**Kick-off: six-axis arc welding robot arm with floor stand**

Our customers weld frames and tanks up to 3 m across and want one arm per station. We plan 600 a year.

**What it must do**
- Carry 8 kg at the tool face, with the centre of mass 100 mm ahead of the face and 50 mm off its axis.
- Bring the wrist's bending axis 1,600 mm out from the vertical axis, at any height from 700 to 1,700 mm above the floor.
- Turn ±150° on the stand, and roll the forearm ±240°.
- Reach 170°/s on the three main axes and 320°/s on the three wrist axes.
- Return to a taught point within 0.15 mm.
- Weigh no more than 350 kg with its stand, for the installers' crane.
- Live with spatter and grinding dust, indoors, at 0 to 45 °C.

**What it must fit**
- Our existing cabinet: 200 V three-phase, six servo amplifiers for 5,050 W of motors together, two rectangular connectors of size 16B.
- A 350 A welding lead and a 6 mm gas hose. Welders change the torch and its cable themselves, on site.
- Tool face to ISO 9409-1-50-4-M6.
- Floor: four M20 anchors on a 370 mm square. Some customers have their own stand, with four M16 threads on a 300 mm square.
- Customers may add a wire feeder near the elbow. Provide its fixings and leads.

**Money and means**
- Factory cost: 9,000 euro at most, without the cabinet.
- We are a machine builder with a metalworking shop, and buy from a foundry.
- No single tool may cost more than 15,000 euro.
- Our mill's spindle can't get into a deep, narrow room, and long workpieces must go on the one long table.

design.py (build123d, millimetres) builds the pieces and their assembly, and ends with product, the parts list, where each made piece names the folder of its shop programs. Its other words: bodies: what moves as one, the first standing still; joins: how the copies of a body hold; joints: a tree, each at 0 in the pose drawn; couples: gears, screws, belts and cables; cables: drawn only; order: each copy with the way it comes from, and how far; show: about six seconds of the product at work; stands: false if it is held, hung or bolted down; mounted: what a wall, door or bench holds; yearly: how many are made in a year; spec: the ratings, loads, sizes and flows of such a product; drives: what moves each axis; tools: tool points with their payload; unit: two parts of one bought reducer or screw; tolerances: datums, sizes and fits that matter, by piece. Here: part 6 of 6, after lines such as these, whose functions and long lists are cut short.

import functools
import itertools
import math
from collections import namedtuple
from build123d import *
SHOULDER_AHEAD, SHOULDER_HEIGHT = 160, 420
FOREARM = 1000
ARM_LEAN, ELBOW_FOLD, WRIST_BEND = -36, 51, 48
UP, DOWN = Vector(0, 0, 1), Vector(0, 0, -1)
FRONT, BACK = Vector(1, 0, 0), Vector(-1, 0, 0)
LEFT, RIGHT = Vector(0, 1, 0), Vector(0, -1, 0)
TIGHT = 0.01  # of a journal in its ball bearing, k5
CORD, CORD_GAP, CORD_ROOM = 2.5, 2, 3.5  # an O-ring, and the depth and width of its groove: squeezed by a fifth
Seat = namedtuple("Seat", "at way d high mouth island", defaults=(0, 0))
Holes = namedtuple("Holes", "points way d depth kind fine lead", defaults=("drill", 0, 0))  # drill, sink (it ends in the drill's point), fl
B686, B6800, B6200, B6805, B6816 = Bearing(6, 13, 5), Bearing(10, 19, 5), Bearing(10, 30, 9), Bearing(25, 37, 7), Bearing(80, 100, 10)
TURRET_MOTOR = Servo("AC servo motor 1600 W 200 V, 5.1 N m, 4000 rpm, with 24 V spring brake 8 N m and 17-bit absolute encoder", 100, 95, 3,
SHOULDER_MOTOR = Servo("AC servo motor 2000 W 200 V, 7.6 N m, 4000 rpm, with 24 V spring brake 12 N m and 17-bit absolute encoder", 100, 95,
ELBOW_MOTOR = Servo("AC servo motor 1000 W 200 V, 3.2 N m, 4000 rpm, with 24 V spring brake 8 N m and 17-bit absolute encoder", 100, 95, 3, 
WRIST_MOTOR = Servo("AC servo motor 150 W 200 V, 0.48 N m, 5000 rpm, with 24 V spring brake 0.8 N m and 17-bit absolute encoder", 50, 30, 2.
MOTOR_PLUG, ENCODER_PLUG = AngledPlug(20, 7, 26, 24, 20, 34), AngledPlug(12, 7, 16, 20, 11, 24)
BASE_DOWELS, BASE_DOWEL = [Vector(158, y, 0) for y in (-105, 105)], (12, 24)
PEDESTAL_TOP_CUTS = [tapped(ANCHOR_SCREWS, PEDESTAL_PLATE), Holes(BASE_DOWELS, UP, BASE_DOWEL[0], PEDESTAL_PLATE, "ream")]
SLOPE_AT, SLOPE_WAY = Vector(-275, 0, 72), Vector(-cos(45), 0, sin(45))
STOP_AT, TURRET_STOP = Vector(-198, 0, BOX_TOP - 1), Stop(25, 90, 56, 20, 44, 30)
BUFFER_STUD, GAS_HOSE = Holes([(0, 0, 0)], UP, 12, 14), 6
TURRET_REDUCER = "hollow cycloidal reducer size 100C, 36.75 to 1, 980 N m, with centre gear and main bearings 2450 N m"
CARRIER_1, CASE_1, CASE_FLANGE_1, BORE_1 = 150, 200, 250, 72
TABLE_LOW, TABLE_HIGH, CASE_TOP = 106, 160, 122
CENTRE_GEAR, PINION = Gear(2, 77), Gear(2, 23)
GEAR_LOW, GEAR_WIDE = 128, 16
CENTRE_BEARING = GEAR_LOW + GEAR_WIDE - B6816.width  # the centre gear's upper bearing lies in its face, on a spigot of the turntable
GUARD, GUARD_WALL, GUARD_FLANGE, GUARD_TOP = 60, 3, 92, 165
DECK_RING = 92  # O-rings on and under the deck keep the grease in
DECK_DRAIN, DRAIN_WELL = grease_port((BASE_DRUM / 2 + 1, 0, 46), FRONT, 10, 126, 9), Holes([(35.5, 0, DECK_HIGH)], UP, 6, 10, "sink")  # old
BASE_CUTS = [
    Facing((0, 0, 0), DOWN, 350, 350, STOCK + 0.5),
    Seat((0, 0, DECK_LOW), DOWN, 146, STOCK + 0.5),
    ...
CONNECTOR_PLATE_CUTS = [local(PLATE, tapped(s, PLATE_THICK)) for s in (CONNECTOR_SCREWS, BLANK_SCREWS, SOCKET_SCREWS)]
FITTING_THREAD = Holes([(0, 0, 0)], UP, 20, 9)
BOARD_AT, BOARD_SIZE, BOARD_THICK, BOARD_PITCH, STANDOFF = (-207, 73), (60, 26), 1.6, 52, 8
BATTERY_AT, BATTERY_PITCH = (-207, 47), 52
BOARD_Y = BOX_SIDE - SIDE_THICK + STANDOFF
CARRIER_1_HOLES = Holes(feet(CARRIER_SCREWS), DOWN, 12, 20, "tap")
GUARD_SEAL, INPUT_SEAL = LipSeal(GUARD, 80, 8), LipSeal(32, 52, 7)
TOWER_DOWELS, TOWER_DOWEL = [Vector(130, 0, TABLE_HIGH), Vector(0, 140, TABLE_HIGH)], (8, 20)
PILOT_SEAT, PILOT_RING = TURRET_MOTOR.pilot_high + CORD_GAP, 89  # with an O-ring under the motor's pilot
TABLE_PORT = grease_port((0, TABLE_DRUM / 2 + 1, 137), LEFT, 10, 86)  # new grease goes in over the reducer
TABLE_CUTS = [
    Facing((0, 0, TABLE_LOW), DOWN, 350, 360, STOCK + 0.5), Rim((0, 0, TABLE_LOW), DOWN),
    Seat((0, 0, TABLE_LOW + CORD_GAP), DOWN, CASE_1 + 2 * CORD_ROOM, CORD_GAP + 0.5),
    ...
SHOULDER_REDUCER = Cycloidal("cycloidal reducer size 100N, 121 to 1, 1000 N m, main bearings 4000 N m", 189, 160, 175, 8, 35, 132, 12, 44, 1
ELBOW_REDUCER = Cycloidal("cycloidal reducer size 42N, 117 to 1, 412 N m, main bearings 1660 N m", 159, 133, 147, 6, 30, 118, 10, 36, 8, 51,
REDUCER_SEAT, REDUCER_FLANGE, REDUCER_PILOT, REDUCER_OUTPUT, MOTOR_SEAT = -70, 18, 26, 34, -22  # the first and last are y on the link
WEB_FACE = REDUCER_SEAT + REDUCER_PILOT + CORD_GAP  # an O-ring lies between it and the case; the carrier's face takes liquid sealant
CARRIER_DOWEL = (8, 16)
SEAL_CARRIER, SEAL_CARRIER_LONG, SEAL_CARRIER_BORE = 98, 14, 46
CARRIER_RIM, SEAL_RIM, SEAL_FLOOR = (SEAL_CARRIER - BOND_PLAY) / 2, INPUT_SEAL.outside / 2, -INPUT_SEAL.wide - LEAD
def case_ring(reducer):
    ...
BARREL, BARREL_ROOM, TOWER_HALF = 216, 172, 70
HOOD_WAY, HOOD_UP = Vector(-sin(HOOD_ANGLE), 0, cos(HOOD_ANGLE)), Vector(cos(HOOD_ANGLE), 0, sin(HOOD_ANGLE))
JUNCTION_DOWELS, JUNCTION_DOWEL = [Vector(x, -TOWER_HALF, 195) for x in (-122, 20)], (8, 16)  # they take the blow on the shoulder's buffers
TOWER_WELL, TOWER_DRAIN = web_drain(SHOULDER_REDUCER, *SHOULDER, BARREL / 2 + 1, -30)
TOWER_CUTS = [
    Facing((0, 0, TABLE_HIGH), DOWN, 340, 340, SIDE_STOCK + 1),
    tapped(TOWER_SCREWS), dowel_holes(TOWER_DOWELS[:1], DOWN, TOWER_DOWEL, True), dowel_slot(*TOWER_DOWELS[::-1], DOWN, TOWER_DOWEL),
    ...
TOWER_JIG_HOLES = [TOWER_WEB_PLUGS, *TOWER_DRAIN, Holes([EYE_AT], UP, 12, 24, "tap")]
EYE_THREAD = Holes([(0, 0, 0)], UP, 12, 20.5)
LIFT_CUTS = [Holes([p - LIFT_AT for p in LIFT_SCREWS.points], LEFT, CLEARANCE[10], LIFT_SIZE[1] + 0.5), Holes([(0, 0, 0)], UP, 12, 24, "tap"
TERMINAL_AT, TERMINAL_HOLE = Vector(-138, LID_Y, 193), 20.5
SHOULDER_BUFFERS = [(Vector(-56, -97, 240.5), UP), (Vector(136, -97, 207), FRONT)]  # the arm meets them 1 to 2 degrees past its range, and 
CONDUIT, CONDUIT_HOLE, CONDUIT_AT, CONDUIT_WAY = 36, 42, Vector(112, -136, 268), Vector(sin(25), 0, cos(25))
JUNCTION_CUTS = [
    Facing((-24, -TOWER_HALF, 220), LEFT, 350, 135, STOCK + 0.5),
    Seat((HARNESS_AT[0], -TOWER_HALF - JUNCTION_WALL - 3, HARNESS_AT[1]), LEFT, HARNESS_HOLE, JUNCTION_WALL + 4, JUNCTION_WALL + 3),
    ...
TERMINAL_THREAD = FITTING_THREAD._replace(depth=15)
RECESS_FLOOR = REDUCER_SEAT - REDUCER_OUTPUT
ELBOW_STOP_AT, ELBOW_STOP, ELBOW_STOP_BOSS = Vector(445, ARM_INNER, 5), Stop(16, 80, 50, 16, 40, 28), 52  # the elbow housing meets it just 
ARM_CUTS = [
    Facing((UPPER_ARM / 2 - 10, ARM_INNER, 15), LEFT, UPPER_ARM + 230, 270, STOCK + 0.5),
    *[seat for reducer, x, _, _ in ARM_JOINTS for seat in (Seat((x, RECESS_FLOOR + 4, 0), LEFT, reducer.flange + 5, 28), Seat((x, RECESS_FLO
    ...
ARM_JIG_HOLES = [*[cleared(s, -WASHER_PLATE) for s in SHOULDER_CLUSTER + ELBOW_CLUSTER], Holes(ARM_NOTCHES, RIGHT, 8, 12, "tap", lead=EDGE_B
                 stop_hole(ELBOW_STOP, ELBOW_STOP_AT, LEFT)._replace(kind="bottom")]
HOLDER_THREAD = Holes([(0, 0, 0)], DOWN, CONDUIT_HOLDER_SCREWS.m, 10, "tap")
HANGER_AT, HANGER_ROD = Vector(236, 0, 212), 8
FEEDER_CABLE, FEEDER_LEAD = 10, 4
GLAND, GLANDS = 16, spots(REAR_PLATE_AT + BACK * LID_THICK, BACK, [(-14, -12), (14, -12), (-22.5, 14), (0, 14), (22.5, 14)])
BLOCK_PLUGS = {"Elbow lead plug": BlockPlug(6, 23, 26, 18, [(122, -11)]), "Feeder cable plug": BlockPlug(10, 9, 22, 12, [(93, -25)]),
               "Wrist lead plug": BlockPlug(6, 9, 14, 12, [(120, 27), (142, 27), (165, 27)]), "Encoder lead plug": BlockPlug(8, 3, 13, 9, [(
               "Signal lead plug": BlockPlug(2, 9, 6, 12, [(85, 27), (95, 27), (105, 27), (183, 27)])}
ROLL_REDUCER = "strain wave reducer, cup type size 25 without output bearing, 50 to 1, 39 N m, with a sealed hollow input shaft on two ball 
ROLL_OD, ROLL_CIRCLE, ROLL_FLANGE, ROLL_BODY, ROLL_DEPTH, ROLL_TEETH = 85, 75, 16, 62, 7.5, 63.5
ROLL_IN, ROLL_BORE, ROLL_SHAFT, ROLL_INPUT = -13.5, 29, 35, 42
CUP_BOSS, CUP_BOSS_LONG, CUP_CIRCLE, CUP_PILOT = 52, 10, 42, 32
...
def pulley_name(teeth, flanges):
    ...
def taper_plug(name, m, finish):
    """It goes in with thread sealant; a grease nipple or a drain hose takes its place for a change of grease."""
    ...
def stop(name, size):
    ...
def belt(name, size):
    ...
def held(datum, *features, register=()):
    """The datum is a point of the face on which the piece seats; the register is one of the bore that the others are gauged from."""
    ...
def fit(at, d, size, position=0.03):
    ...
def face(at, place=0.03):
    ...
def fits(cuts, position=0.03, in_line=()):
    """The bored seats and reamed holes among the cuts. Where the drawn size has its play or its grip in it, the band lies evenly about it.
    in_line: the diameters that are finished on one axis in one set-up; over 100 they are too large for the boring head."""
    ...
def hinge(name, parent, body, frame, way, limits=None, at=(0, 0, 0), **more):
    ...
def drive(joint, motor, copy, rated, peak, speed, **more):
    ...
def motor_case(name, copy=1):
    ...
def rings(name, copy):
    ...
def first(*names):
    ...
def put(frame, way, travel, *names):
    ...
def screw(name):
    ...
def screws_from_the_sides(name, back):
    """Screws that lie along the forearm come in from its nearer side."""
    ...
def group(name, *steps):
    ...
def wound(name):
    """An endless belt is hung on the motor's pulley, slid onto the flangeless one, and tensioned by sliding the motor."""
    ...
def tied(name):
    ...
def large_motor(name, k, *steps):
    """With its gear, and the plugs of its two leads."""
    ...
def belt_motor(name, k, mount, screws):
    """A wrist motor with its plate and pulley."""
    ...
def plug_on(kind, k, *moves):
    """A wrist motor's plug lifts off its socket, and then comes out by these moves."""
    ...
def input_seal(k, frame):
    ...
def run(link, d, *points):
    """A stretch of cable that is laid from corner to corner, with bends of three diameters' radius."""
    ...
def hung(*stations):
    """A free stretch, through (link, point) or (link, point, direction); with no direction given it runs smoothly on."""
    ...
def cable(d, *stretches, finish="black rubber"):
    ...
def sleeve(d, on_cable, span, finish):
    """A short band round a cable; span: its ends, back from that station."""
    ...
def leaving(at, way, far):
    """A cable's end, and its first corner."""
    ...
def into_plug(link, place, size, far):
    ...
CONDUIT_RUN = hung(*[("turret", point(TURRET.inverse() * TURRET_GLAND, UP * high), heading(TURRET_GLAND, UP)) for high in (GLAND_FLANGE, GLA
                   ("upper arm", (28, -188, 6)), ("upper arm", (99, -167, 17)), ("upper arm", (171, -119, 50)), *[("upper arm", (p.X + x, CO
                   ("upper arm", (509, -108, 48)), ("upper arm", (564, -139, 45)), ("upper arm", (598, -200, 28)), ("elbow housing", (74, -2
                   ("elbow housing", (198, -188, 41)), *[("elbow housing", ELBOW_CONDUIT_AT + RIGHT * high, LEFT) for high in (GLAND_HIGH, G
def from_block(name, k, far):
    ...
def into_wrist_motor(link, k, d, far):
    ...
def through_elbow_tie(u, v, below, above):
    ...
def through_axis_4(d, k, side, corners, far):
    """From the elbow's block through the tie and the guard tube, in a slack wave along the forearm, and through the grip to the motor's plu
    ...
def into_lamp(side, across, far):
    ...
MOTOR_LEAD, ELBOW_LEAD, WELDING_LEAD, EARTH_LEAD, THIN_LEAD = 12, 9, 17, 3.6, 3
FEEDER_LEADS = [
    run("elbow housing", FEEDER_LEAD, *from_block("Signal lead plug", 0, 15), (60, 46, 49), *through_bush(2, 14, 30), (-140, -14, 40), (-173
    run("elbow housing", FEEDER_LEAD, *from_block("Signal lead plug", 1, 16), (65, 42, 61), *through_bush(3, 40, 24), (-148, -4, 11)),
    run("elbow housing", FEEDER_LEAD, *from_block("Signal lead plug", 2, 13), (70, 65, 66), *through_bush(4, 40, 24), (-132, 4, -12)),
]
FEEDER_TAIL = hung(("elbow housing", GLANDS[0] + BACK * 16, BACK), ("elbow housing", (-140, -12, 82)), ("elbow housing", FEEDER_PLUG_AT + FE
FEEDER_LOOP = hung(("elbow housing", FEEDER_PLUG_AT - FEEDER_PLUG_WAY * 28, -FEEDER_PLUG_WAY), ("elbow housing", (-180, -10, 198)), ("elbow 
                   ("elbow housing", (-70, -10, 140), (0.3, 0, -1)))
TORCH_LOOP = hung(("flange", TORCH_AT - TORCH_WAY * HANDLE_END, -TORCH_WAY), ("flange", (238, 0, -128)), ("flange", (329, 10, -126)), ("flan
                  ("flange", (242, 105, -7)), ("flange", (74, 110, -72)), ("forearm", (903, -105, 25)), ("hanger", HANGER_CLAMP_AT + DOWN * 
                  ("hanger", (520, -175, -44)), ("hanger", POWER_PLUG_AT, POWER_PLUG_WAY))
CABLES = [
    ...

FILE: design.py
    cable(THIN_LEAD, run("base", THIN_LEAD, *leaving((BOARD_AT[0] - 14, BOARD_Y + BOARD_THICK, BOARD_AT[1]), LEFT, 22), (BATTERY_AT[0] - 14, BOARD_Y + 23, BATTERY_AT[1] + 9))),  # battery
    cable(CONDUIT, CONDUIT_RUN, finish="black plastic"),  # corrugated conduit round the harness
    cable(ELBOW_LEAD, run("elbow housing", ELBOW_LEAD, *from_block("Elbow lead plug", 0, 42), *into_plug("elbow housing", MOTOR_PLUGS[2], MOTOR_PLUG, 28))),  # motor 3
    cable(ENCODER_LEAD, run("elbow housing", ENCODER_LEAD, *from_block("Encoder lead plug", 0, 12), (62, 66, 13), *into_plug("elbow housing", ENCODER_PLUGS[2], ENCODER_PLUG, 10))),  # encoder 3
    cable(WRIST_LEAD, run("elbow housing", WRIST_LEAD, *from_block("Wrist lead plug", 0, 22), (104, 58, 70), *into_wrist_motor("elbow housing", 0, WRIST_LEAD, 22))),  # motor 4
    cable(ENCODER_LEAD, run("elbow housing", ENCODER_LEAD, *from_block("Encoder lead plug", 1, 16), (106, 56, 38), *into_wrist_motor("elbow housing", 0, ENCODER_LEAD, 25))),  # encoder 4
    through_axis_4(WRIST_LEAD, 1, (1, 1), [*from_block("Wrist lead plug", 1, 19), (143, 56, 51), *through_elbow_tie(-3.2, -2.8, 6, 9), (130, 23, 126)], 47),  # motor 5
    through_axis_4(ENCODER_LEAD, 1, (1, -1), [*from_block("Encoder lead plug", 3, 15), (160, 67, 48), *through_elbow_tie(2.5, 3, 5, 11), (142, 28, 123)], 36),  # encoder 5
    through_axis_4(WRIST_LEAD, 2, (-1, -1), [*from_block("Wrist lead plug", 2, 20), (162, 56, 48), *through_elbow_tie(3.2, -2.8, 8, 11), (143, 17, 118)], 50),  # motor 6
    through_axis_4(ENCODER_LEAD, 2, (-1, 1), [*from_block("Encoder lead plug", 2, 15), (152, 61, 48), *through_elbow_tie(-2.5, 3, 8, 10), (116, 28, 125)], 53),  # encoder 6
    cable(THIN_LEAD, run("elbow housing", THIN_LEAD, *from_block("Signal lead plug", 3, 20), (180, 58, 82), (171, 42, 112), (158, 20, 156), *into_lamp(LEFT, -3, 16))),  # left lamp
    cable(THIN_LEAD, run("elbow housing", THIN_LEAD, *(into_lamp(side, 3, 0)[1] for side in (LEFT, RIGHT)))),  # on to the right lamp
    cable(FEEDER_CABLE, run("elbow housing", FEEDER_CABLE, *from_block("Feeder cable plug", 0, 31), (82, 68, 30), (40, 40, 75), GLANDS[0] + FRONT * 50, GLANDS[0] + FRONT * 10), FEEDER_TAIL),  # to the feeder plug
    cable(13, FEEDER_LOOP),  # the feeder's lead, tied back
    *[sleeve(d, at, (1.5, -1.5), "white plastic") for d, at in ((12, FEEDER_TAIL[1]), (15, FEEDER_LOOP[1]), (15, FEEDER_LOOP[3]))],  # their ties
    *[cable(FEEDER_LEAD, lead) for lead in FEEDER_LEADS],  # arc voltage, gas valve and collision switch
    *[sleeve(d, lead[-1], span, finish) for lead in FEEDER_LEADS for d, span, finish in ((6, (30, 20), "black plastic"), (5.5, (10, 0), "tin"))],  # their marker sleeves and terminals
    cable(TORCH_CABLE, TORCH_LOOP),  # torch cable
    cable(34, TORCH_LOOP[2:7], finish="#c4a84e fabric"),  # its aramid sleeve
    cable(30, TORCH_LOOP[-2:]),  # its kink guard at the plug
    cable(THIN_LEAD, hung(("flange", (HOLDER / 2, 0, 43), FRONT), ("flange", (110, 0, 36)), ("flange", (172, 0, -11), (1, 0, -0.5))), finish="#b5705a plastic"),  # collision switch, on through the torch cable
    cable(WELDING_LEAD, hung(("turret", TERMINAL_AT + Vector(5, -20, 0), FRONT), ("turret", TERMINAL_AT + Vector(112, -20, 0), FRONT), ("turret", (117, -215, 68)), ("turret", (278, -250, -73)), ("turret", (400, -285, -240)),
                             ("turret", (305, -290, 94)), ("turret", (208, -270, 377)), ("hanger", POWER_PLUG_AT + POWER_PLUG_WAY * POWER_PLUG_LONG, -POWER_PLUG_WAY))),  # welding lead to the torch cable
    cable(8, hung(("hanger", POWER_PLUG_AT + POWER_PLUG_WAY * 120 + BACK * 19, BACK), ("hanger", (418, -268, -325)), ("hanger", (450, -282, -372)), ("hanger", (470, -276, -520)), ("hanger", (545, -276, -660)),
                  ("hanger", (530, -290, -690)))),  # the torch's gas hose, open until a feeder is fitted
]

ROLL_BEARING_NAME, CENTRE_BEARING_NAME = "bolted crossed roller bearing %d x %d x %d, static 29.5 kN, with grease groove" % ROLL_BEARING, "thin section bearing %d x %d x %d, radial, 15 kN" % B6816
CONNECTOR, LAMP, HOLDER_NAME = "rectangular connector size 16B, bulkhead, with 40 A and signal contacts", "pilot lamp M20 x 1.5, yellow LED, 24 V 0.5 W", "torch safety holder with collision switch"
TORCH_PLUG, SWIVEL_NAME, BUSH = "feeder plug of the torch cable, 350 A", "swivel with M8 stud, for an 8 mm rod", "strain relief bush, hole 16, round cord %d"
product = {
    "name": "Six-axis arc welding robot arm",
    "yearly": 600,
    "pieces": {
        **made("Pedestal foot", MILD, DARK), **made("Pedestal column", MILD, DARK), **made("Pedestal top", MILD, WHITE, PEDESTAL_TOP_CUTS),
        **made("Base", "ductile iron", DARK, BASE_CUTS + DECK_DRAIN), **made("Connector plate", MILD, DARK, CONNECTOR_PLATE_CUTS), **made("Blank plate", SHEET, DARK), **made("Battery cover", SHEET, DARK),
        **made("Battery board", "FR4", "green"), **made("Turret guard tube", "steel C45", "steel"),
        **made("Turntable", IRON, DARK, TABLE_CUTS + TABLE_PORT), **made("Stop block", "steel C45", DARK), **made("Tower", IRON, DARK, TOWER_CUTS + TOWER_JIG_HOLES), **made("Pinion", GEAR_STEEL, "steel"), **made("Hood", CAST_ALUMINIUM, DARK),
        **made("Shoulder cap", CAST_ALUMINIUM, DARK), **made("Lifting bar", MILD, DARK, LIFT_CUTS), **made("Nameplate", "aluminium 5052-H32", "aluminium"),
        **made("Junction box", CAST_ALUMINIUM, DARK, JUNCTION_CUTS), **made("Terminal lid", SHEET, DARK), **made("Duct lid", SHEET, DARK), **made("Rear lid", SHEET, DARK),
        **made("Upper arm", CAST_ALUMINIUM, PALE, ARM_JIG_HOLES), **made("Elbow housing", CAST_ALUMINIUM, PALE, ELBOW_CUTS + ELBOW_JIG_HOLES), **made("Elbow cover", CAST_ALUMINIUM, PALE), **made("Elbow rear plate", SHEET, PALE),
        **made("Roll motor bracket", ALUMINIUM, "aluminium", BRACKET_CUTS), **made("Roll flange", ALUMINIUM, PALE, ROLL_FLANGE_CUTS), **made("Roll guard tube", ALUMINIUM, "aluminium"),
        **made("Forearm tube", CAST_ALUMINIUM, PALE), **made("Wrist fork", CAST_ALUMINIUM, PALE, FORK_CUTS), **made("Left cheek", ALUMINIUM, PALE, CHEEK_CUTS), **made("Motor plate", MILD, "zinc steel"),
        **made("Wrist cover", CAST_ALUMINIUM, PALE), **made("Wrist body", CAST_ALUMINIUM, PALE, WRIST_CUTS + WRIST_JIG_HOLES), **made("Gear lid", ALUMINIUM, PALE), **made("Nose cap", ALUMINIUM, PALE),
        **made("Twist drive gear", GEAR_STEEL, "steel"), **made("Twist cross gear", GEAR_STEEL, "steel"), **made("Twist shaft", "steel C45", "steel"), **made("Bearing spacer", ALUMINIUM, "aluminium"),
        **made("Tool flange", "steel C45", "steel", TOOL_FLANGE_CUTS), **made("Holder adapter", ALUMINIUM, "aluminium", ADAPTER_CUTS),
        **made("Torch bracket", ALUMINIUM, "aluminium", TORCH_BAR_CUTS), **made("Torch clamp", ALUMINIUM, "aluminium"), **made("Hanger rod", "alloy steel 42CrMo4", "black paint"),
        **made("Harness post", MILD, "zinc steel"), **made("Side gasket", "rubber EPDM", "black rubber"), **made("Rear gasket", "rubber EPDM", "black rubber"),
        **made("Shoulder washer plate", "steel C45", PALE), **made("Elbow washer plate", "steel C45", PALE),
        **made("Seal carrier", ALUMINIUM, "aluminium"), **made("Wrist gasket", "foam", "black rubber"), **made("Twist idler", GEAR_STEEL, "steel"),

        **servo("Turret motor", TURRET_MOTOR), **servo("Shoulder motor", SHOULDER_MOTOR), **servo("Elbow motor", ELBOW_MOTOR), **servo("Wrist motor", WRIST_MOTOR),
        **bought("Turret reducer carrier", TURRET_REDUCER, "steel", "steel", 9500, CARRIER_1_HOLES), **bought("Turret reducer case", TURRET_REDUCER, "steel", "blackened steel", 8000),
        **bought("Centre gear", TURRET_REDUCER, "steel", "steel", 2300), **cycloidal("Shoulder reducer", SHOULDER_REDUCER), **cycloidal("Elbow reducer", ELBOW_REDUCER),
        **bought("Roll reducer housing", ROLL_REDUCER, "steel", "steel", 480), **bought("Roll reducer output", ROLL_REDUCER, "steel", "steel", 145, ROLL_OUTPUT_HOLES),
        **bought("Roll wave generator", ROLL_REDUCER, "steel", "steel", 235, ROLL_INPUT_HOLES),
        **bought("Bend reducer case", BEND_REDUCER, "steel", "steel", 420, BEND_CASE_HOLES), **bought("Bend reducer output", BEND_REDUCER, "steel", "steel", 200, BEND_OUTPUT_HOLES),
        **bought("Bend wave generator", BEND_REDUCER, "steel", "steel", 110),
        **bought("Twist reducer case", TWIST_REDUCER, "steel", "steel", 450), **bought("Twist reducer output", TWIST_REDUCER, "steel", "steel", 200, TWIST_OUTPUT_HOLES),
        **bought("Twist wave generator", TWIST_REDUCER, "steel", "steel", 70),
        **bought("Small pulley", pulley_name(BEND_BELT.driver, "with"), "aluminium", "aluminium", 22, PULLEY_SET), **bought("Bend pulley", pulley_name(BEND_BELT.driven, "without"), "aluminium", "aluminium", 20, PULLEY_SET),
        **bought("Twist pulley", pulley_name(TWIST_BELT.driven, "without"), "aluminium", "aluminium", 18, PULLEY_SET),
        **bought("Roll pulley", f"timing pulley HTD 3M, {ROLL_BELT.driven} teeth, 9 mm belt, bore {ROLL_BORE}, without flanges, for the hollow unit's input", "aluminium", "aluminium", 30),
        **belt("Roll belt", ROLL_BELT), **belt("Bend belt", BEND_BELT), **belt("Twist belt", TWIST_BELT),
        **bought("Mitre gear", "hardened mitre gear, module 1.25, 20 teeth, bore 10", "steel", "blackened steel", 28, MITRE_SET),
        **ball_bearing("Cheek bearing", 6805), **ball_bearing("Gear bearing", 6800), **ball_bearing("Shaft bearing", 6200), **ball_bearing("Idler bearing", 686),
        **bought("Centre bearing inner ring", CENTRE_BEARING_NAME, "steel", "steel", 63), **bought("Centre bearing outer ring", CENTRE_BEARING_NAME, "steel", "steel", 89),
        **bought("Roll bearing inner ring", ROLL_BEARING_NAME, "steel", "steel", 369, ROLL_BEARING_HOLES), **bought("Roll bearing outer ring", ROLL_BEARING_NAME, "steel", "steel", 631),
        **bought("Guard tube seal", "rotary shaft seal %d x %d x %d, type A, nbr" % GUARD_SEAL, "rubber NBR", "black rubber", 37),
        **bought("Roll seal", "rotary shaft seal %d x %d x %d, type A, nbr" % ROLL_SEAL, "rubber NBR", "black rubber", 85),
        **bought("Shaft shim", "shim ring 22 x 30 x 0.5, steel, DIN 988", "steel", "steel", 1.3),
        **bought("Input seal", "rotary shaft seal %d x %d x %d, type A, fkm" % INPUT_SEAL, "rubber FKM", "black rubber", 19),
        **{f"{name} O-ring": {"bought": f"ORING {bore:g}x{CORD}"} for name, bore in (("Deck", DECK_RING), ("Guard tube", GUARD), ("Turntable", CASE_1), ("Turret motor", PILOT_RING),
                                                                                   ("Shoulder", case_ring(SHOULDER_REDUCER)), ("Elbow", case_ring(ELBOW_REDUCER)))},
        **bought("Earth terminal", "crimp ring terminal M5, bare, 4-6 mm2", "copper", "tin", 1.4),
        **bought("Eye bolt", "eye bolt DIN580 M12, 340 kg, steel C15E, zinc-plated", "steel", "zinc steel", 163, EYE_THREAD, male=True),
        **bought("Shoulder buffer", "urethane stop buffer 40 x 30 on a steel core, with M12 stud", "rubber", "black rubber", 75, BUFFER_STUD, male=True),
        **stop("Turret stop", TURRET_STOP), **stop("Elbow stop", ELBOW_STOP),
        **bought("Connector housing", CONNECTOR, "aluminium", "zinc steel", 110), **bought("Connector insert", CONNECTOR, "PC", "#d8c88a plastic", 70),
        **bought("Welding socket", "panel socket for welding power 350 A and feeder signals", "PA6-GF30", "black plastic", 90),
        **bought("Gas inlet", "gas inlet M20 x 1.5, swivel elbow, push-in on both sides for a 6 mm hose", "PA6", "yellow plastic", 22, FITTING_THREAD, male=True), **bought("Hole plug", "hole plug for a 16 mm hole", "PA6", "dark grey plastic", 2),
        **bought("Battery pack", "lithium battery pack 3.6 V 3.6 Ah in a holder, with lead and plug", "PP", "black plastic", 40),
        **bought("Welding terminal", "insulated feed-through terminal M10, 350 A, with M20 x 1.5 bush", "brass", "brass", 70, TERMINAL_THREAD, male=True), **bought("Terminal boot", "rubber boot for a 350 A terminal", "rubber", "#5a5a58 rubber", 110),
        **bought("Lead clip", "hose clip 26 mm with tab", "steel", "zinc steel", 40), **bought("Plug block", "potted distribution block with thirteen keyed sockets, up to 23 A 600 V, and sleeves for cables of 18 and 9", "PA6", "black plastic", 260),
        **{name: bought(name, f"latching plug, keyed, {size.poles} poles, {size.amps} A", "PA6", "white plastic", 0.025 * size.wide * size.high)[name] for name, size in BLOCK_PLUGS.items()},
        **bought("Wrist motor plug", "flat angled motor plug, keyed, 6 poles, 5 A", "PBT-GF30", "black plastic", 5), **bought("Wrist encoder plug", "flat angled encoder plug, keyed, 7 poles", "PBT-GF30", "black plastic", 4),
        **bought("Lead grip", "split cable entry with strain relief, for two cables of 6 and two of 4.5", "PA6", "black plastic", 20),
        **bought("Angled conduit gland", "flanged gland, angled 30 degrees, for a 36 mm corrugated conduit, with a split insert for 18, 9 and 6", "PA6", "black plastic", 45),
        **bought("Motor plug", "angled motor plug, keyed, 6 poles, 40 A", "zinc", "zinc steel", 70), **bought("Encoder plug", "angled encoder plug, keyed, 8 poles", "PA6-GF30", "black plastic", 10),
        **bought("Conduit gland", "flanged gland for a 36 mm corrugated conduit, with a split insert for 18, 9 and 6", "PA6", "black plastic", 35),
        **bought("Conduit holder", "holder for a 36 mm corrugated conduit, with M5 thread", "PA6", "black plastic", 18, HOLDER_THREAD),
        **bought("Base tie", "nylon harness tie, 7.6 wide, with M6 screw eye, closed round an oblong bundle", "PA6", "black plastic", 4), **bought("Turret tie", "nylon harness tie, 7.6 wide, closed round a bundle and its post", "PA6", "black plastic", 4, flexible=True),
        **bought("Elbow tie", "nylon harness tie, 4.8 wide, with M4 screw eye, closed round an oblong bundle", "PA6", "black plastic", 1),
        **bought("Large relief bush", BUSH % FEEDER_CABLE, "PA6", "black plastic", 4), **bought("Hose relief bush", BUSH % GAS_HOSE, "PA6", "black plastic", 5),
        **bought("Small relief bush", BUSH % FEEDER_LEAD, "PA6", "black plastic", 5),
        **bought("Lamp body", LAMP, "PC", "black plastic", 18, FITTING_THREAD, male=True), **bought("Lamp lens", LAMP, "PC", "#e0b400 plastic", 3),
        **bought("Safety holder", HOLDER_NAME, "aluminium", "#b9ac88 paint", 700), **bought("Safety holder nose", HOLDER_NAME, "aluminium", "black paint", 190, HOLDER_HOLES),
        **bought("Torch body", TORCH, "brass", "#3a3430 plastic", 750), **bought("Torch insulating bush", TORCH, "PPS-GF40", "black plastic", 22), **bought("Torch handle", TORCH, "PA6-GF30", "#a8382e plastic", 180), **bought("Torch tip", TORCH, "copper", "copper", 90),
        **bought("Swivel stud", SWIVEL_NAME, "steel", "blackened steel", 35, SWIVEL_STUD, male=True), **bought("Swivel head", SWIVEL_NAME, "steel", "blackened steel", 80, SWIVEL_SET),
        **bought("Hanger clamp", "cable hanger clamp for an 8 mm rod and a 23 mm cable", "aluminium", "zinc steel", 45),
        **bought("Torch cable plug", TORCH_PLUG, "PA6-GF30", "#b8463c plastic", 150), **bought("Torch cable pin", TORCH_PLUG, "brass", "brass", 160),
        **bought("Feeder plug", "circular plug for the wire feeder, 10 poles", "PA6-GF30", "black plastic", 60),
        "Terminal nut": {"bought": "ISO4035 M20x1.5"}, "Standoff": {"bought": "STANDOFF M3x8"}, "Clip nut": {"bought": "CLINCH M4"},
        **taper_plug("Base drain plug", 10, DARK), **taper_plug("Turret grease plug", 10, DARK), **taper_plug("Arm grease plug", 10, PALE), **taper_plug("Elbow drain plug", 10, PALE),
        **taper_plug("Wrist grease plug", 8, PALE), **taper_plug("Roll grease plug", 8, PALE), **taper_plug("Shoulder web plug", 8, "steel"), **taper_plug("Elbow web plug", 8, "steel"),
        "Anchor washer": {"bought": "ISO7089 M16", "finish": "zinc steel"}, **bought("Pinion washer", "large or penny washer ISO7093 M8, 24 x 2, zinc steel", "steel", "zinc steel", 6.2),
        "Swivel set screw, thread lock": {"bought": "ISO4026 M5x6"},
        **{name: {"bought": "ISO4026 M4x4"} for name in ("Pulley set screw, thread lock", "Mitre set screw, thread lock")},
        **{name: {"bought": "ISO2338 %dx%d" % size} for name, size in (("Tower dowel", TOWER_DOWEL), ("Cheek dowel", CHEEK_DOWEL), ("Gear lid dowel", GEAR_LID_DOWEL), ("Tool dowel", TOOL_PIN),
                                                                      ("Base dowel", BASE_DOWEL), ("Junction box dowel", JUNCTION_DOWEL), ("Carrier dowel", CARRIER_DOWEL), ("Root dowel", TUBE_DOWEL),
                                                                      ("Holder dowel", TORCH_PIN), ("Fork dowel", TUBE_DOWEL))},
        **{name: {"bought": f"{screws.standard} M{screws.m}x{screws.length}", **screw_finish(name, screws)} for name, (_, screws) in SCREWS.items()},
    },
    "bodies": {
        "base": copies("Pedestal foot", "Pedestal column", "Pedestal top", "Base"),
        "turret": copies("Turret reducer case", "Turntable", "Guard tube seal", "Turntable O-ring", "Turret motor O-ring", "Turret grease plug", "Shoulder O-ring", "Seal carrier-1", "Input seal-1", "Shoulder web plug",
                         "Centre bearing inner ring", "Tower dowel", "Stop block", "Harness post", "Turret tie", "Tower", *motor_case("Turret motor"), "Clip nut", "Hood", "Lifting bar", "Eye bolt", "Nameplate",
                         "Junction box", "Junction box dowel", "Side gasket", "Rear gasket", "Terminal lid", "Duct lid", "Rear lid", "Welding terminal", "Terminal nut", "Terminal boot", "Hole plug-2",
                         "Angled conduit gland", "Lead clip", "Shoulder buffer", "Shoulder reducer case", *motor_case("Shoulder motor"), "Motor plug-1", "Motor plug-2", "Encoder plug-1", "Encoder plug-2",
                         "Shoulder cap", *screws_in(TURRET, SHOULDER_AXIS)),
        "upper arm": copies("Upper arm", "Shoulder reducer carrier", "Elbow reducer carrier", "Arm grease plug", "Carrier dowel", "Shoulder washer plate", "Elbow washer plate", "Conduit holder",
                            "Elbow stop pin", "Elbow stop buffer", *screws_in(ARM)),
        "elbow housing": copies("Elbow housing", "Elbow reducer case", *motor_case("Elbow motor"), "Motor plug-3", "Encoder plug-3", "Elbow cover", "Elbow rear plate", "Large relief bush", "Hose relief bush",
                                "Small relief bush", "Lamp body", "Lamp lens", "Plug block", *BLOCK_PLUGS, "Conduit gland", "Elbow tie", "Elbow O-ring", "Seal carrier-2", "Input seal-2", "Elbow web plug", "Elbow drain plug",
                                *motor_case("Wrist motor", 1), "Roll motor bracket", "Roll belt", "Roll reducer housing", "Roll bearing outer ring", "Roll seal", "Roll grease plug",
                                "Wrist motor plug-1", "Wrist encoder plug-1", "Swivel stud", *screws_in(ELBOW),
                                "Feeder plug"),  # it hangs on its cable, and is not fixed to the housing
        "forearm": copies("Roll reducer output", "Root dowel", "Fork dowel", "Roll bearing inner ring", "Roll flange", "Roll guard tube", "Forearm tube", "Wrist fork", "Lead grip", "Left cheek", "Cheek dowel",
                          "Wrist motor plug-2", "Wrist motor plug-3", "Wrist encoder plug-2", "Wrist encoder plug-3", "Wrist gasket",
                          "Motor plate", *motor_case("Wrist motor", 2), *motor_case("Wrist motor", 3), "Bend belt", "Twist belt", "Wrist cover", "Bend reducer case", "Cheek bearing outer ring", *screws_in(FORE)),
        "wrist": copies("Wrist body", "Bend reducer output", "Cheek bearing inner ring", "Gear lid", "Gear lid dowel", "Gear bearing outer ring", "Idler bearing outer ring", "Shaft bearing outer ring",
                        "Bearing spacer", "Shaft shim", "Wrist grease plug", "Twist reducer case", "Nose cap", *screws_in(WRIST)),
        "flange": copies("Tool flange", "Twist reducer output", "Tool dowel", "Holder adapter", "Holder dowel", "Safety holder", "Safety holder nose", "Torch bracket", "Torch insulating bush", "Torch clamp",
                         "Torch body", "Torch handle", "Torch tip", *screws_in(FLANGE)),
        "hanger": copies("Swivel head", "Swivel set screw, thread lock", "Hanger rod", "Hanger clamp", "Torch cable plug", "Torch cable pin"),  # the plug hangs on the torch cable, and swings
        "centre gear": copies("Centre gear", "Centre bearing outer ring"),
        "turret rotor": copies("Turret motor rotor", "Pinion", "Pinion washer", *screws_in(PINION_PLACE)),
        "shoulder rotor": copies("Shoulder motor rotor", "Shoulder reducer input", *screws_in(INPUT_2)),
        "elbow rotor": copies("Elbow motor rotor", "Elbow reducer input", *screws_in(INPUT_3)),
        **{f"{name} rotor": [f"Wrist motor rotor-{k}", f"Small pulley-{k}", f"Pulley set screw, thread lock-{k}"] for k, name in enumerate(("roll", "bend", "twist"), 1)},
        "roll input": copies("Roll wave generator", "Roll pulley", "Roll pulley screw, thread lock"),
        "bend input": copies("Bend wave generator", "Bend pulley", "Pulley set screw, thread lock-4"),
        "twist drive gear": copies("Twist drive gear", "Twist pulley", "Pulley set screw, thread lock-5", "Gear bearing inner ring-1", "Gear bearing inner ring-2"),
        "twist idler": copies("Twist idler", "Idler bearing inner ring"),
        "twist cross gear": copies("Twist cross gear", "Mitre gear-1", "Mitre set screw, thread lock-1", "Gear bearing inner ring-3", "Gear bearing inner ring-4"),
        "twist input": copies("Twist shaft", "Mitre gear-2", "Mitre set screw, thread lock-2", "Shaft bearing inner ring", "Twist wave generator"),
    },
    "joins": [
        ["Pedestal column-1", "Pedestal foot-1", "weld"], ["Pedestal top-1", "Pedestal column-1", "weld"],
        *[[copy, "Battery cover-1", "press"] for copy in copies("Standoff")], *[[copy, "Terminal lid-1", "press"] for copy in copies("Clip nut")],
        ["Hole plug-1", "Blank plate-1", "snap"], ["Hole plug-2", "Terminal lid-1", "snap"], ["Turret tie-1", "Harness post-1", "tie"],
        *[[f"{plug}-{k}", f"{motor} motor {part}-1", "press"] for k, motor in enumerate(("Turret", "Shoulder", "Elbow"), 1) for plug, part in (("Motor plug", "stator"), ("Encoder plug", "encoder"))],
        *[[f"{name} stop buffer-1", f"{name} stop pin-1", "press"] for name in ("Turret", "Elbow")],
        ["Terminal boot-1", "Welding terminal-1", "press"], ["Guard tube seal-1", "Turntable-1", "press"], *[[f"Input seal-{k}", f"Seal carrier-{k}", "press"] for k in (1, 2)], ["Roll seal-1", "Elbow housing-1", "press"],
        ["Seal carrier-1", "Tower-1", "glue"], ["Seal carrier-2", "Elbow housing-1", "glue"], ["Turret stop pin-1", "Base-1", "glue"], ["Elbow stop pin-1", "Upper arm-1", "glue"],  # retaining compound
        *[[f"Wrist {kind} plug-{k}", f"Wrist motor encoder-{k}", "press"] for kind in ("motor", "encoder") for k in (1, 2, 3)], *[[copy, "Plug block-1", "press"] for copy in copies(*BLOCK_PLUGS)],
        *[[copy, "Elbow rear plate-1", "snap"] for copy in copies("Large relief bush", "Hose relief bush", "Small relief bush")],
        *[[copy, seat, "press"] for name, seat in (("Tower dowel", "Turntable-1"), ("Cheek dowel", "Wrist fork-1"), ("Gear lid dowel", "Wrist body-1"), ("Tool dowel", "Tool flange-1"),
                                                       ("Base dowel", "Pedestal top-1"), ("Junction box dowel", "Tower-1"), ("Carrier dowel", "Upper arm-1"),
                                                       ("Holder dowel-1", "Holder adapter-1"), ("Holder dowel-2", "Torch bracket-1"),
                                                       ("Root dowel", "Roll flange-1"), ("Fork dowel", "Wrist fork-1"), ("Centre bearing inner ring", "Turntable-1"), ("Idler bearing inner ring", "Twist idler-1")) for copy in copies(name)],
        ["Roll guard tube-1", "Roll flange-1", "press"], ["Cheek bearing inner ring-1", "Gear lid-1", "press"],
        *[[f"Gear bearing inner ring-{k}", shaft, "press"] for k, shaft in enumerate(2 * ["Twist drive gear-1"] + 2 * ["Twist cross gear-1"], 1)],
        *[[copy, "Twist shaft-1", "press"] for copy in copies("Shaft bearing inner ring")],
        ["Torch insulating bush-1", "Torch clamp-1", "clamp"], ["Hanger clamp-1", "Hanger rod-1", "clamp"],
    ],
    "joints": [
        hinge("turret", "base", "turret", TURRET, UP, [-170, 170]),
        hinge("shoulder", "turret", "upper arm", ARM, LEFT, [-90 - ARM_LEAN, 165 - ARM_LEAN]),
        hinge("elbow", "upper arm", "elbow housing", ELBOW, LEFT, [-190 - ELBOW_FOLD, 85 - ELBOW_FOLD]),
        hinge("roll", "elbow housing", "forearm", FORE, FRONT, [-270, 270]),
        hinge("bend", "forearm", "wrist", WRIST, LEFT, [-85 - WRIST_BEND, 135 - WRIST_BEND]),
        hinge("twist", "wrist", "flange", FLANGE, UP, [-400, 400]),
        hinge("hanger", "elbow housing", "hanger", ELBOW, UP, at=HANGER_AT, slack=True),
        hinge("centre gear", "turret", "centre gear", TURRET, UP, at=(0, 0, GEAR_LOW)),
        hinge("turret rotor", "turret", "turret rotor", PINION_PLACE, UP),
        hinge("shoulder rotor", "turret", "shoulder rotor", MOTOR_2, DOWN),
        hinge("elbow rotor", "elbow housing", "elbow rotor", MOTOR_3, DOWN),
        hinge("roll input", "elbow housing", "roll input", ROLL_UNIT, UP), hinge("roll rotor", "elbow housing", "roll rotor", MOTOR_4, UP),
        hinge("bend input", "forearm", "bend input", BEND_UNIT, UP), hinge("bend rotor", "forearm", "bend rotor", MOTOR_5, DOWN),
        hinge("twist input", "wrist", "twist input", TWIST_UNIT, UP), hinge("twist cross gear", "wrist", "twist cross gear", WRIST, LEFT, at=CROSS),
        hinge("twist idler", "wrist", "twist idler", WRIST, LEFT, at=IDLER_AT),
        hinge("twist drive gear", "wrist", "twist drive gear", WRIST, LEFT), hinge("twist rotor", "forearm", "twist rotor", MOTOR_6, UP),
    ],
    "couples": [
        {"follows": "centre gear", "drive": "turret", "ratio": -36.75, "between": ["Centre gear-1", "Turret reducer carrier-1"], "unit": True},
        {"follows": "turret rotor", "drive": "centre gear", "ratio": -CENTRE_GEAR.teeth / PINION.teeth, "between": ["Pinion-1", "Centre gear-1"]},
        {"follows": "shoulder rotor", "drive": "shoulder", "ratio": 121, "between": ["Shoulder reducer input-1", "Shoulder reducer carrier-1"], "unit": True},
        {"follows": "elbow rotor", "drive": "elbow", "ratio": -117, "between": ["Elbow reducer input-1", "Elbow reducer carrier-1"], "unit": True},
        {"follows": "roll input", "drive": "roll", "ratio": -50, "between": ["Roll wave generator-1", "Roll reducer output-1"], "unit": True},
        {"follows": "roll rotor", "drive": "roll input", "between": ["Small pulley-1", "Roll pulley-1"], "belt": "Roll belt-1"},
        {"follows": "bend input", "drive": "bend", "ratio": -80, "between": ["Bend wave generator-1", "Bend reducer output-1"], "unit": True},
        {"follows": "bend rotor", "drive": "bend input", "between": ["Small pulley-2", "Bend pulley-1"], "belt": "Bend belt-1"},
        {"follows": "twist input", "drive": "twist", "ratio": -50, "between": ["Twist wave generator-1", "Twist reducer output-1"], "unit": True},
        {"follows": "twist cross gear", "drive": "twist input", "ratio": 1, "between": ["Mitre gear-1", "Mitre gear-2"]},
        {"follows": "twist idler", "drive": "twist cross gear", "ratio": -SPUR.teeth / IDLER.teeth, "between": ["Twist idler-1", "Twist cross gear-1"]},
        {"follows": "twist drive gear", "drive": "twist idler", "ratio": -IDLER.teeth / SPUR.teeth, "between": ["Twist drive gear-1", "Twist idler-1"]},
        {"follows": "twist rotor", "drive": "twist drive gear", "between": ["Small pulley-3", "Twist pulley-1"], "belt": "Twist belt-1"},  # bending axis 5 also turns this motor, or the flange by 1 in 50
    ],
    "drives": [
        drive("turret", "Turret motor", 1, 500, 1500, 195), drive("shoulder", "Shoulder motor", 1, 720, 2000, 197), drive("elbow", "Elbow motor", 1, 310, 800, 205),
        drive("roll", "Wrist motor", 1, 27, 80, 385), drive("bend", "Wrist motor", 2, 27, 70, 375), drive("twist", "Wrist motor", 3, 15, 34, 624, **{"with": "bend"}),
    ],
    "tools": [{"on": "Tool flange-1", "at": point(FLANGE), "payload_kg": 8}],
    "cables": CABLES,
    # Cables and hose are drawn in and tied, and the gear rooms greased, before the lids and covers go on; the glands' split inserts close round them
    "order": [
        first("Pedestal foot"), put(BASE, UP, 50, "Pedestal column"), put(BASE, UP, 50, "Pedestal top"), put(BASE, UP, 30, "Base dowel"),
        group("tower", first("Tower"), put(BASE, RIGHT, 30, "Junction box dowel")),
        group("turret", first("Turntable"), put(BASE, UP, 30, "Guard tube seal", "Tower dowel", "Harness post"), screw("Post screw"), put(BASE, UP, 150, "@tower"), screw("Tower screw"),
              put(BASE, FRONT, 40, "Stop block"), screw("Stop block screw"), put(BASE, DOWN, 50, *rings("Centre bearing", 1)),
              put(BASE, DOWN, 20, "Turntable O-ring"), put(BASE, DOWN, 80, "Turret reducer case", "Turret reducer carrier", "Centre gear"), screw("Turntable screw"),
              *[put(BASE, port[0].way, 30, f"Turret grease plug-{k}") for k, port in enumerate((TABLE_PORT, TOWER_DRAIN), 1)]),
        group("base", first("Base"), put(BASE, UP, 60, "Turret stop pin"), put(BASE, UP, 50, "Turret stop buffer"), put(BASE, FRONT, 30, "Base drain plug"),
              put(BASE, UP, 80, "Deck O-ring"), put(BASE, UP, 120, "@turret"), screw("Carrier screw"), put(BASE, DOWN, 60, "Guard tube O-ring"), put(BASE, DOWN, 180, "Turret guard tube"),
              screw("Guard tube screw"), put(BASE, DOWN, 60, "Earth terminal", "Base tie"), screw("Earth screw"), screw("Base tie screw")),
        put(BASE, UP, 50, "@base"), put(BASE, UP, 30, "Anchor washer"), screw("Anchor screw"), screw("Blanking screw"),
        group("connector plate", first("Connector plate"), put(BASE, SLOPE_WAY, 30, "Connector housing-1", "Connector insert-1"), put(BASE, SLOPE_WAY, 30, "Connector housing-2", "Connector insert-2"),
              screw("Connector screw"), put(BASE, SLOPE_WAY, 30, "Blank plate", "Welding socket"), screw("Blank plate screw"), screw("Socket screw"), put(BASE, SLOPE_WAY, 20, "Hole plug-1")),
        put(BASE, SLOPE_WAY, 40, "@connector plate"), screw("Connector plate screw"), put(BASE, UP, 15, "Gas inlet"),
        group("battery cover", first("Battery cover"), put(BASE, RIGHT, 15, "Standoff"), put(BASE, LEFT, 15, "Battery board", "Battery pack"), screw("Board screw"), screw("Battery screw")),
        put(BASE, RIGHT, 120, "@battery cover"), screw("Battery cover screw"),
        large_motor("Turret motor", 1, put(BASE, DOWN, 40, "Pinion"), put(BASE, DOWN, 20, "Pinion washer"), screw("Pinion bolt, thread lock")),
        put(BASE, UP, 250, "Turret motor O-ring"), put(BASE, UP, 380, "@turret motor"), screw("Turret motor screw, thread lock"),
        put(BASE, LEFT, 120, "Shoulder web plug"), *input_seal(1, BASE), put(BASE, RIGHT, 50, "Shoulder O-ring"),
        put(BASE, RIGHT, 70, "Shoulder reducer case", "Shoulder reducer carrier"), screw("Shoulder case screw"),
        large_motor("Shoulder motor", 2, put(BASE, RIGHT, 50, "Shoulder reducer input"), screw("Shoulder input bolt, thread lock")),
        put(BASE, LEFT, 180, "@shoulder motor"), screw("Shoulder motor screw"), put(BASE, LEFT, 130, "Shoulder cap"), screw("Shoulder cap screw"),
        tied("Turret tie"), put(BASE, HOOD_WAY, 120, "Hood"), screw("Hood screw"), put(BASE, LEFT, 30, "Lifting bar"), screw("Lifting bar screw"), put(BASE, UP, 40, "Eye bolt"),
        put(BASE, RIGHT, 30, "Nameplate", "Junction box"), screw("Nameplate screw"), screw("Junction box screw"),
        *[put(BASE, way, 30, f"Shoulder buffer-{k}") for k, (_, way) in enumerate(SHOULDER_BUFFERS, 1)], put(BASE, CONDUIT_WAY, 20, "Angled conduit gland"), screw("Turret gland screw"),
        put(BASE, BACK, 20, "Rear gasket"), put(BASE, BACK, 20, "Rear lid"), screw("Rear lid screw"),
        group("terminal lid", first("Terminal lid"), put(BASE, RIGHT, 40, "Welding terminal", "Hole plug-2"), put(BASE, LEFT, 40, "Terminal nut", "Clip nut")),
        put(BASE, RIGHT, 20, "Side gasket"), put(BASE, RIGHT, 40, "@terminal lid"), screw("Terminal lid screw"), put(BASE, RIGHT, 20, "Duct lid"), screw("Duct lid screw"),
        group("boot", first("Terminal boot"), put(BASE, FRONT, 50, "Lead clip")), put(BASE, RIGHT, 50, "@boot"), screw("Clip screw"),
        group("arm", first("Upper arm"), put(ARM, LEFT, 50, "Carrier dowel", "Elbow stop pin"), put(ARM, LEFT, 50, "Elbow stop buffer"),
              {"put": ["Conduit holder-1"], "path": [heading(ARM, RIGHT, 2), heading(ARM, (-103, 0, -21), 105), heading(ARM, RIGHT, 110)]},
              {"put": ["Conduit holder-2"], "path": [heading(ARM, RIGHT, 2), heading(ARM, FRONT, 70), heading(ARM, (88, 0, -22), 91), heading(ARM, RIGHT, 110)]}, screw("Conduit holder screw")),
        put(ARM, RIGHT, 80, "@arm"), put(ARM, RIGHT, 30, "Shoulder washer plate"), screw("Large shoulder screw"), screw("Small shoulder screw"),
        group("roll unit", first("Roll reducer housing", "Roll reducer output", "Roll wave generator"), put(ELBOW, BACK, 20, "Roll pulley"), screw("Roll pulley screw, thread lock")),
        belt_motor("roll motor", 1, "Roll motor bracket", "Roll motor screw, thread lock"),
        large_motor("Elbow motor", 3, put(ELBOW, RIGHT, 50, "Elbow reducer input"), screw("Elbow input bolt, thread lock")),
        group("elbow", first("Elbow housing"), put(ELBOW, FRONT, 110, "@roll unit"), screw("Roll case screw, thread lock"),
              put(ELBOW, FRONT, 40, *rings("Roll bearing", 1)), screw("Roll bearing screw, thread lock"), put(ELBOW, FRONT, 30, "Roll seal"), put(ELBOW, LEFT, 20, "Roll grease plug"),
              put(ELBOW, LEFT, 120, "@roll motor"), wound("Roll belt"), screw("Bracket screw, thread lock"), put(ELBOW, LEFT, 40, "Elbow tie"), screw("Elbow tie screw"),
              plug_on("motor", 1, (LEFT, 30), (DOWN, 20), (LEFT, 60)), plug_on("encoder", 1, (LEFT, 90)), put(ELBOW, LEFT, 140, "Plug block"), screw("Elbow plug screw"), put(ELBOW, LEFT, 60, *BLOCK_PLUGS),
              put(ELBOW, LEFT, 120, "Elbow web plug"), put(ELBOW, ELBOW_DRAIN[0].way, 30, "Elbow drain plug"), *input_seal(2, ELBOW), put(ELBOW, RIGHT, 50, "Elbow O-ring"),
              put(ELBOW, RIGHT, 70, "Elbow reducer case", "Elbow reducer carrier"), screw("Elbow case screw"), put(ELBOW, LEFT, 170, "@elbow motor"), screw("Elbow motor screw"),
              put(ELBOW, RIGHT, 50, "Lamp body-1", "Lamp lens-1"), put(ELBOW, LEFT, 50, "Lamp body-2", "Lamp lens-2"), put(ELBOW, RIGHT, 30, "Conduit gland"), screw("Elbow gland screw"),
              put(ELBOW, BACK, 20, "Elbow rear plate"), screw("Rear plate screw"), put(ELBOW, BACK, 20, "Large relief bush", "Hose relief bush", "Small relief bush")),
        put(ARM, LEFT, 60, "@elbow"), put(ARM, RIGHT, 30, "Elbow washer plate"), screw("Large elbow screw"), screw("Small elbow screw"), put(ARM, RIGHT, 20, "Arm grease plug"),
        group("roll flange", first("Roll flange"), put(FORE, FRONT, 20, "Root dowel"), put(FORE, FRONT, 140, "Roll guard tube")),
        put(FORE, FRONT, 120, "@roll flange"), screw("Roll flange screw"), screw("Cup screw, thread lock"), put(FORE, FRONT, 30, "Forearm tube"), *screws_from_the_sides("Root screw", 27),
        group("idler", first("Twist idler"), put(WRIST, RIGHT, 15, *rings("Idler bearing", 1)), put(WRIST, LEFT, 15, *rings("Idler bearing", 2))),
        group("drive gear", first("Twist drive gear"), put(WRIST, RIGHT, 15, *rings("Gear bearing", 1)), put(WRIST, LEFT, 40, *rings("Gear bearing", 2))),
        group("cross gear", first("Twist cross gear"), put(WRIST, RIGHT, 30, "Mitre gear-1"), put(MITRES[0], FRONT, 15, "Mitre set screw, thread lock-1"), put(WRIST, RIGHT, 15, *rings("Gear bearing", 3)),
              put(WRIST, LEFT, 15, *rings("Gear bearing", 4))),
        group("twist shaft", first("Twist shaft"), put(WRIST, BACK, 40, *rings("Shaft bearing", 1)), put(WRIST, FRONT, 70, "Bearing spacer"), put(WRIST, FRONT, 40, *rings("Shaft bearing", 2)), put(WRIST, BACK, 25, "Mitre gear-2"),
              put(MITRES[1], FRONT, 15, "Mitre set screw, thread lock-2")),
        group("wrist", first("Wrist body"), put(WRIST, RIGHT, 25, "Bend reducer case", "Bend reducer output", "Bend wave generator"), screw("Bend output screw"),
              put(WRIST, RIGHT, 30, "Bend pulley"), put(PULLEYS[3], FRONT, 15, "Pulley set screw, thread lock-4"), put(WRIST, LEFT, 70, "@cross gear"), put(WRIST, LEFT, 30, "@drive gear"), put(WRIST, LEFT, 30, "@idler"),
              *[put(WRIST, port[0].way, 20, f"Wrist grease plug-{k}") for k, port in enumerate(WRIST_PORTS, 1)],
              put(WRIST, LEFT, 20, "Gear lid dowel"), put(WRIST, LEFT, 50, "Gear lid"), screw("Gear lid screw"), put(WRIST, LEFT, 40, *rings("Cheek bearing", 1)),
              put(WRIST, FRONT, 110, "@twist shaft"), put(WRIST, FRONT, 30, "Shaft shim"), put(WRIST, FRONT, 30, "Twist reducer case", "Twist reducer output", "Twist wave generator"), put(WRIST, FRONT, 50, "Nose cap"), screw("Nose screw")),
        belt_motor("bend motor", 2, "Motor plate-1", "Bend motor screw, thread lock"), belt_motor("twist motor", 3, "Motor plate-2", "Twist motor screw, thread lock"),
        group("fork", first("Wrist fork"), put(FORE, LEFT, 130, "@wrist"), screw("Bend case screw"), put(FORE, LEFT, 30, "Cheek dowel"), put(FORE, LEFT, 50, "Left cheek"), screw("Cheek screw"),
              put(FORE, LEFT, 30, "Twist pulley"), put(PULLEYS[4], FRONT, 60, "Pulley set screw, thread lock-5"), put(FORE, RIGHT, 110, "@bend motor"), wound("Bend belt"), screw("Bend plate screw, thread lock"),
              put(FORE, LEFT, 110, "@twist motor"), wound("Twist belt"), screw("Twist plate screw, thread lock"), put(FORE, BACK, 20, "Lead grip", "Fork dowel"), screw("Lead grip screw"),
              *[plug_on(kind, k, (side, 40)) for k, side in ((2, LEFT), (3, RIGHT)) for kind in ("motor", "encoder")]),
        put(FORE, FRONT, 40, "@fork"), *screws_from_the_sides("Fork screw", 60),
        put(FORE, RIGHT, 30, "Wrist gasket-1"), put(FORE, RIGHT, 30, "Wrist cover-1"), screw("Right cover screw"),
        put(FORE, LEFT, 30, "Wrist gasket-2"), put(FORE, LEFT, 30, "Wrist cover-2"), screw("Left cover screw"), put(ELBOW, LEFT, 100, "Elbow cover"), screw("Elbow cover screw"),
        group("tool flange", first("Tool flange"), put(FLANGE, UP, 20, "Tool dowel")), put(FLANGE, UP, 20, "@tool flange"), screw("Tool flange screw, thread lock"),
        group("holder adapter", first("Holder adapter"), put(FLANGE, UP, 20, "Holder dowel-1")), put(FLANGE, UP, 20, "@holder adapter"), screw("Adapter screw"),
        put(FLANGE, UP, 20, "Safety holder", "Safety holder nose"), screw("Holder screw"),
        group("torch bracket", first("Torch bracket"), put(FLANGE, DOWN, 20, "Holder dowel-2")), put(FLANGE, UP, 20, "@torch bracket"), screw("Torch bracket screw"),
        put(FLANGE, FRONT, 40, "Torch body", "Torch insulating bush", "Torch handle", "Torch tip"), put(FLANGE, FRONT, 40, "Torch clamp"), screw("Torch clamp screw"),
        put(ELBOW, UP, 30, "Swivel stud", "Swivel head"), put(ELBOW, UP, 40, "Hanger rod"), put(ELBOW, RIGHT, 20, "Swivel set screw, thread lock"), put(HANGER_CLAMP, UP, 50, "Hanger clamp"), put(ELBOW, RIGHT, 30, "Torch cable plug", "Torch cable pin"), put(ELBOW, BACK, 30, "Feeder plug"),
    ],

    "show": [
        {"move": {"turret": -30, "shoulder": 50, "elbow": -30, "bend": 20}, "seconds": 1.4},
        {"move": {"turret": -10, "shoulder": 62, "elbow": -34, "roll": 20, "bend": 10, "twist": 30}, "seconds": 1, "steady": True},
        {"move": {"turret": 20, "shoulder": 66, "elbow": -40, "roll": -20, "bend": 14, "twist": -30}, "seconds": 1.2, "steady": True},
        {"move": {"turret": 145, "shoulder": 40, "elbow": -50, "roll": 70, "bend": -20, "twist": 120}, "seconds": 1.5},
        {"move": {"turret": 0, "shoulder": 0, "elbow": 0, "roll": 0, "bend": 0, "twist": 0}, "seconds": 1.5},
    ],
    "tolerances": {
        "Pedestal top": held((0, 0, 0), fits(PEDESTAL_TOP_CUTS, 0.1)), "Base": held((125, 125, 0), fits(BASE_CUTS, 0.06)),
        "Turntable": held((0, 150, TABLE_LOW), fits(TABLE_CUTS), fit((0, 0, CENTRE_BEARING + 5), B6816.bore + TIGHT, [-0.025, 0.01], 0.05)),
        "Tower": held((140, 0, TABLE_HIGH), fits([cut for cut in TOWER_CUTS if isinstance(cut, Holes)], 0.1),
                      fits([cut for cut in TOWER_CUTS if isinstance(cut, Seat)], 0.04, (SHOULDER_REDUCER.body, SHOULDER_MOTOR.pilot)), register=[(SHOULDER_AHEAD, WEB_FACE - 10, SHOULDER_HEIGHT + SHOULDER_REDUCER.body / 2)]),
        "Junction box": held((-60, -TOWER_HALF, 200), fits(JUNCTION_CUTS, 0.1)),
        "Upper arm": held((0, RECESS_FLOOR, 20), fits(ARM_CUTS, 0.1)),
        "Elbow housing": held((0, REDUCER_SEAT, 82), fits(ELBOW_CUTS, 0.05, (ELBOW_REDUCER.body, ELBOW_MOTOR.pilot, ROLL_BEARING.outside, ROLL_OD)), register=[(0, WEB_FACE - 10, ELBOW_REDUCER.body / 2)]),
        "Roll flange": held((38, 0, 0), fits(ROLL_FLANGE_CUTS), fit((0, 0, -5), ROLL_BEARING.bore - 0.01, "js6", 0.03), fit((0, 0, ROLL_FLANGE_FRONT + 1), ROOT_SPIGOT, "h7"),
                            fit((0, 0, -ROLL_BEARING.width - 1), CUP_PILOT - 0.02, "js6", 0.03), {**fit((0, 0, ROLL_NECK / 2), ROLL_SEAL.shaft, "h9"), "ra": 0.4}),
        "Seal carrier": held((35, 0, -SEAL_CARRIER_LONG), fit((0, 0, -5), 2 * CARRIER_RIM, "js8", 0.05), fit((0, 0, -3), INPUT_SEAL.outside, "H8", 0.05)),
        "Twist shaft": held((6, 0, TWIST_BEARINGS[0] + B6200.width), face((6, 0, TWIST_BEARINGS[1]))),
        "Forearm tube": held((TUBE_START, 0, 50), fits(TUBE_CUTS, 0.06)), "Wrist fork": held((800, CHEEK_IN, 45), fits(FORK_CUTS, 0.035), fit((TUBE_END - 1, 0, 0), FORK_SPIGOT, "h8", 0.06)),
        "Left cheek": held((800, CHEEK_IN, 45), fits(CHEEK_CUTS), face((FOREARM + 17, CHEEK_IN + 8.2, 0))),
        "Wrist body": held((35, WRIST_LID, 10), fits(WRIST_CUTS), face((0, BEND_FACE, 10)), face((8.75, SPUR_FLOOR - B6800.width, 0)), face(IDLER_AT + (5.75, SPUR_FLOOR - B686.width, 0)),
                           face(CROSS + (8.75, -MITRE_BACK - B6800.width, 0)), face(CROSS + (TWIST_BEARINGS[0], 0, 14.5)), face(NOSE_AT + (0, 0, 35))),
        "Gear lid": held((35, WRIST_LID, 10), fits(GEAR_LID_CUTS), fit((0, CHEEK_IN + 4, 0), B6805.bore + TIGHT, [-0.012, 0.01]), face((13.5, CHEEK_IN + 1, 0)), face((8.75, DRIVE_BEARING + B6800.width + 0.1, 0)),
                         *[face(at + (r, MITRE_BACK + B6800.width + 0.1, 0)) for at, r in ((CROSS, 8.75), (IDLER_AT, 5.75))]),
        "Tool flange": held((0, 28, 0), fits(TOOL_FLANGE_CUTS), fit((0, 0, -3), TOOL_PILOT, "H7")),
        "Holder adapter": held((0, 20, 0), fits(ADAPTER_CUTS), fit((0, 0, ADAPTER_LONG + 1), HOLDER_PILOT - 0.04, "js7"), fit((0, 0, -2), TOOL_PILOT - 0.04, "js7")),
    },
    "stands": False,
    "mounted": ["Pedestal foot-1"],  # by the site's four M20 floor anchors
    # 215 kg for the arm, with an estimated 95 for the pedestal and 3 for the torch set. The watts are the six motors' ratings together.
    "spec": {"grams": 313000, "volts": 200, "watts": 5050, "mates": [["Tool flange-1", "PCD 50"]]},
}
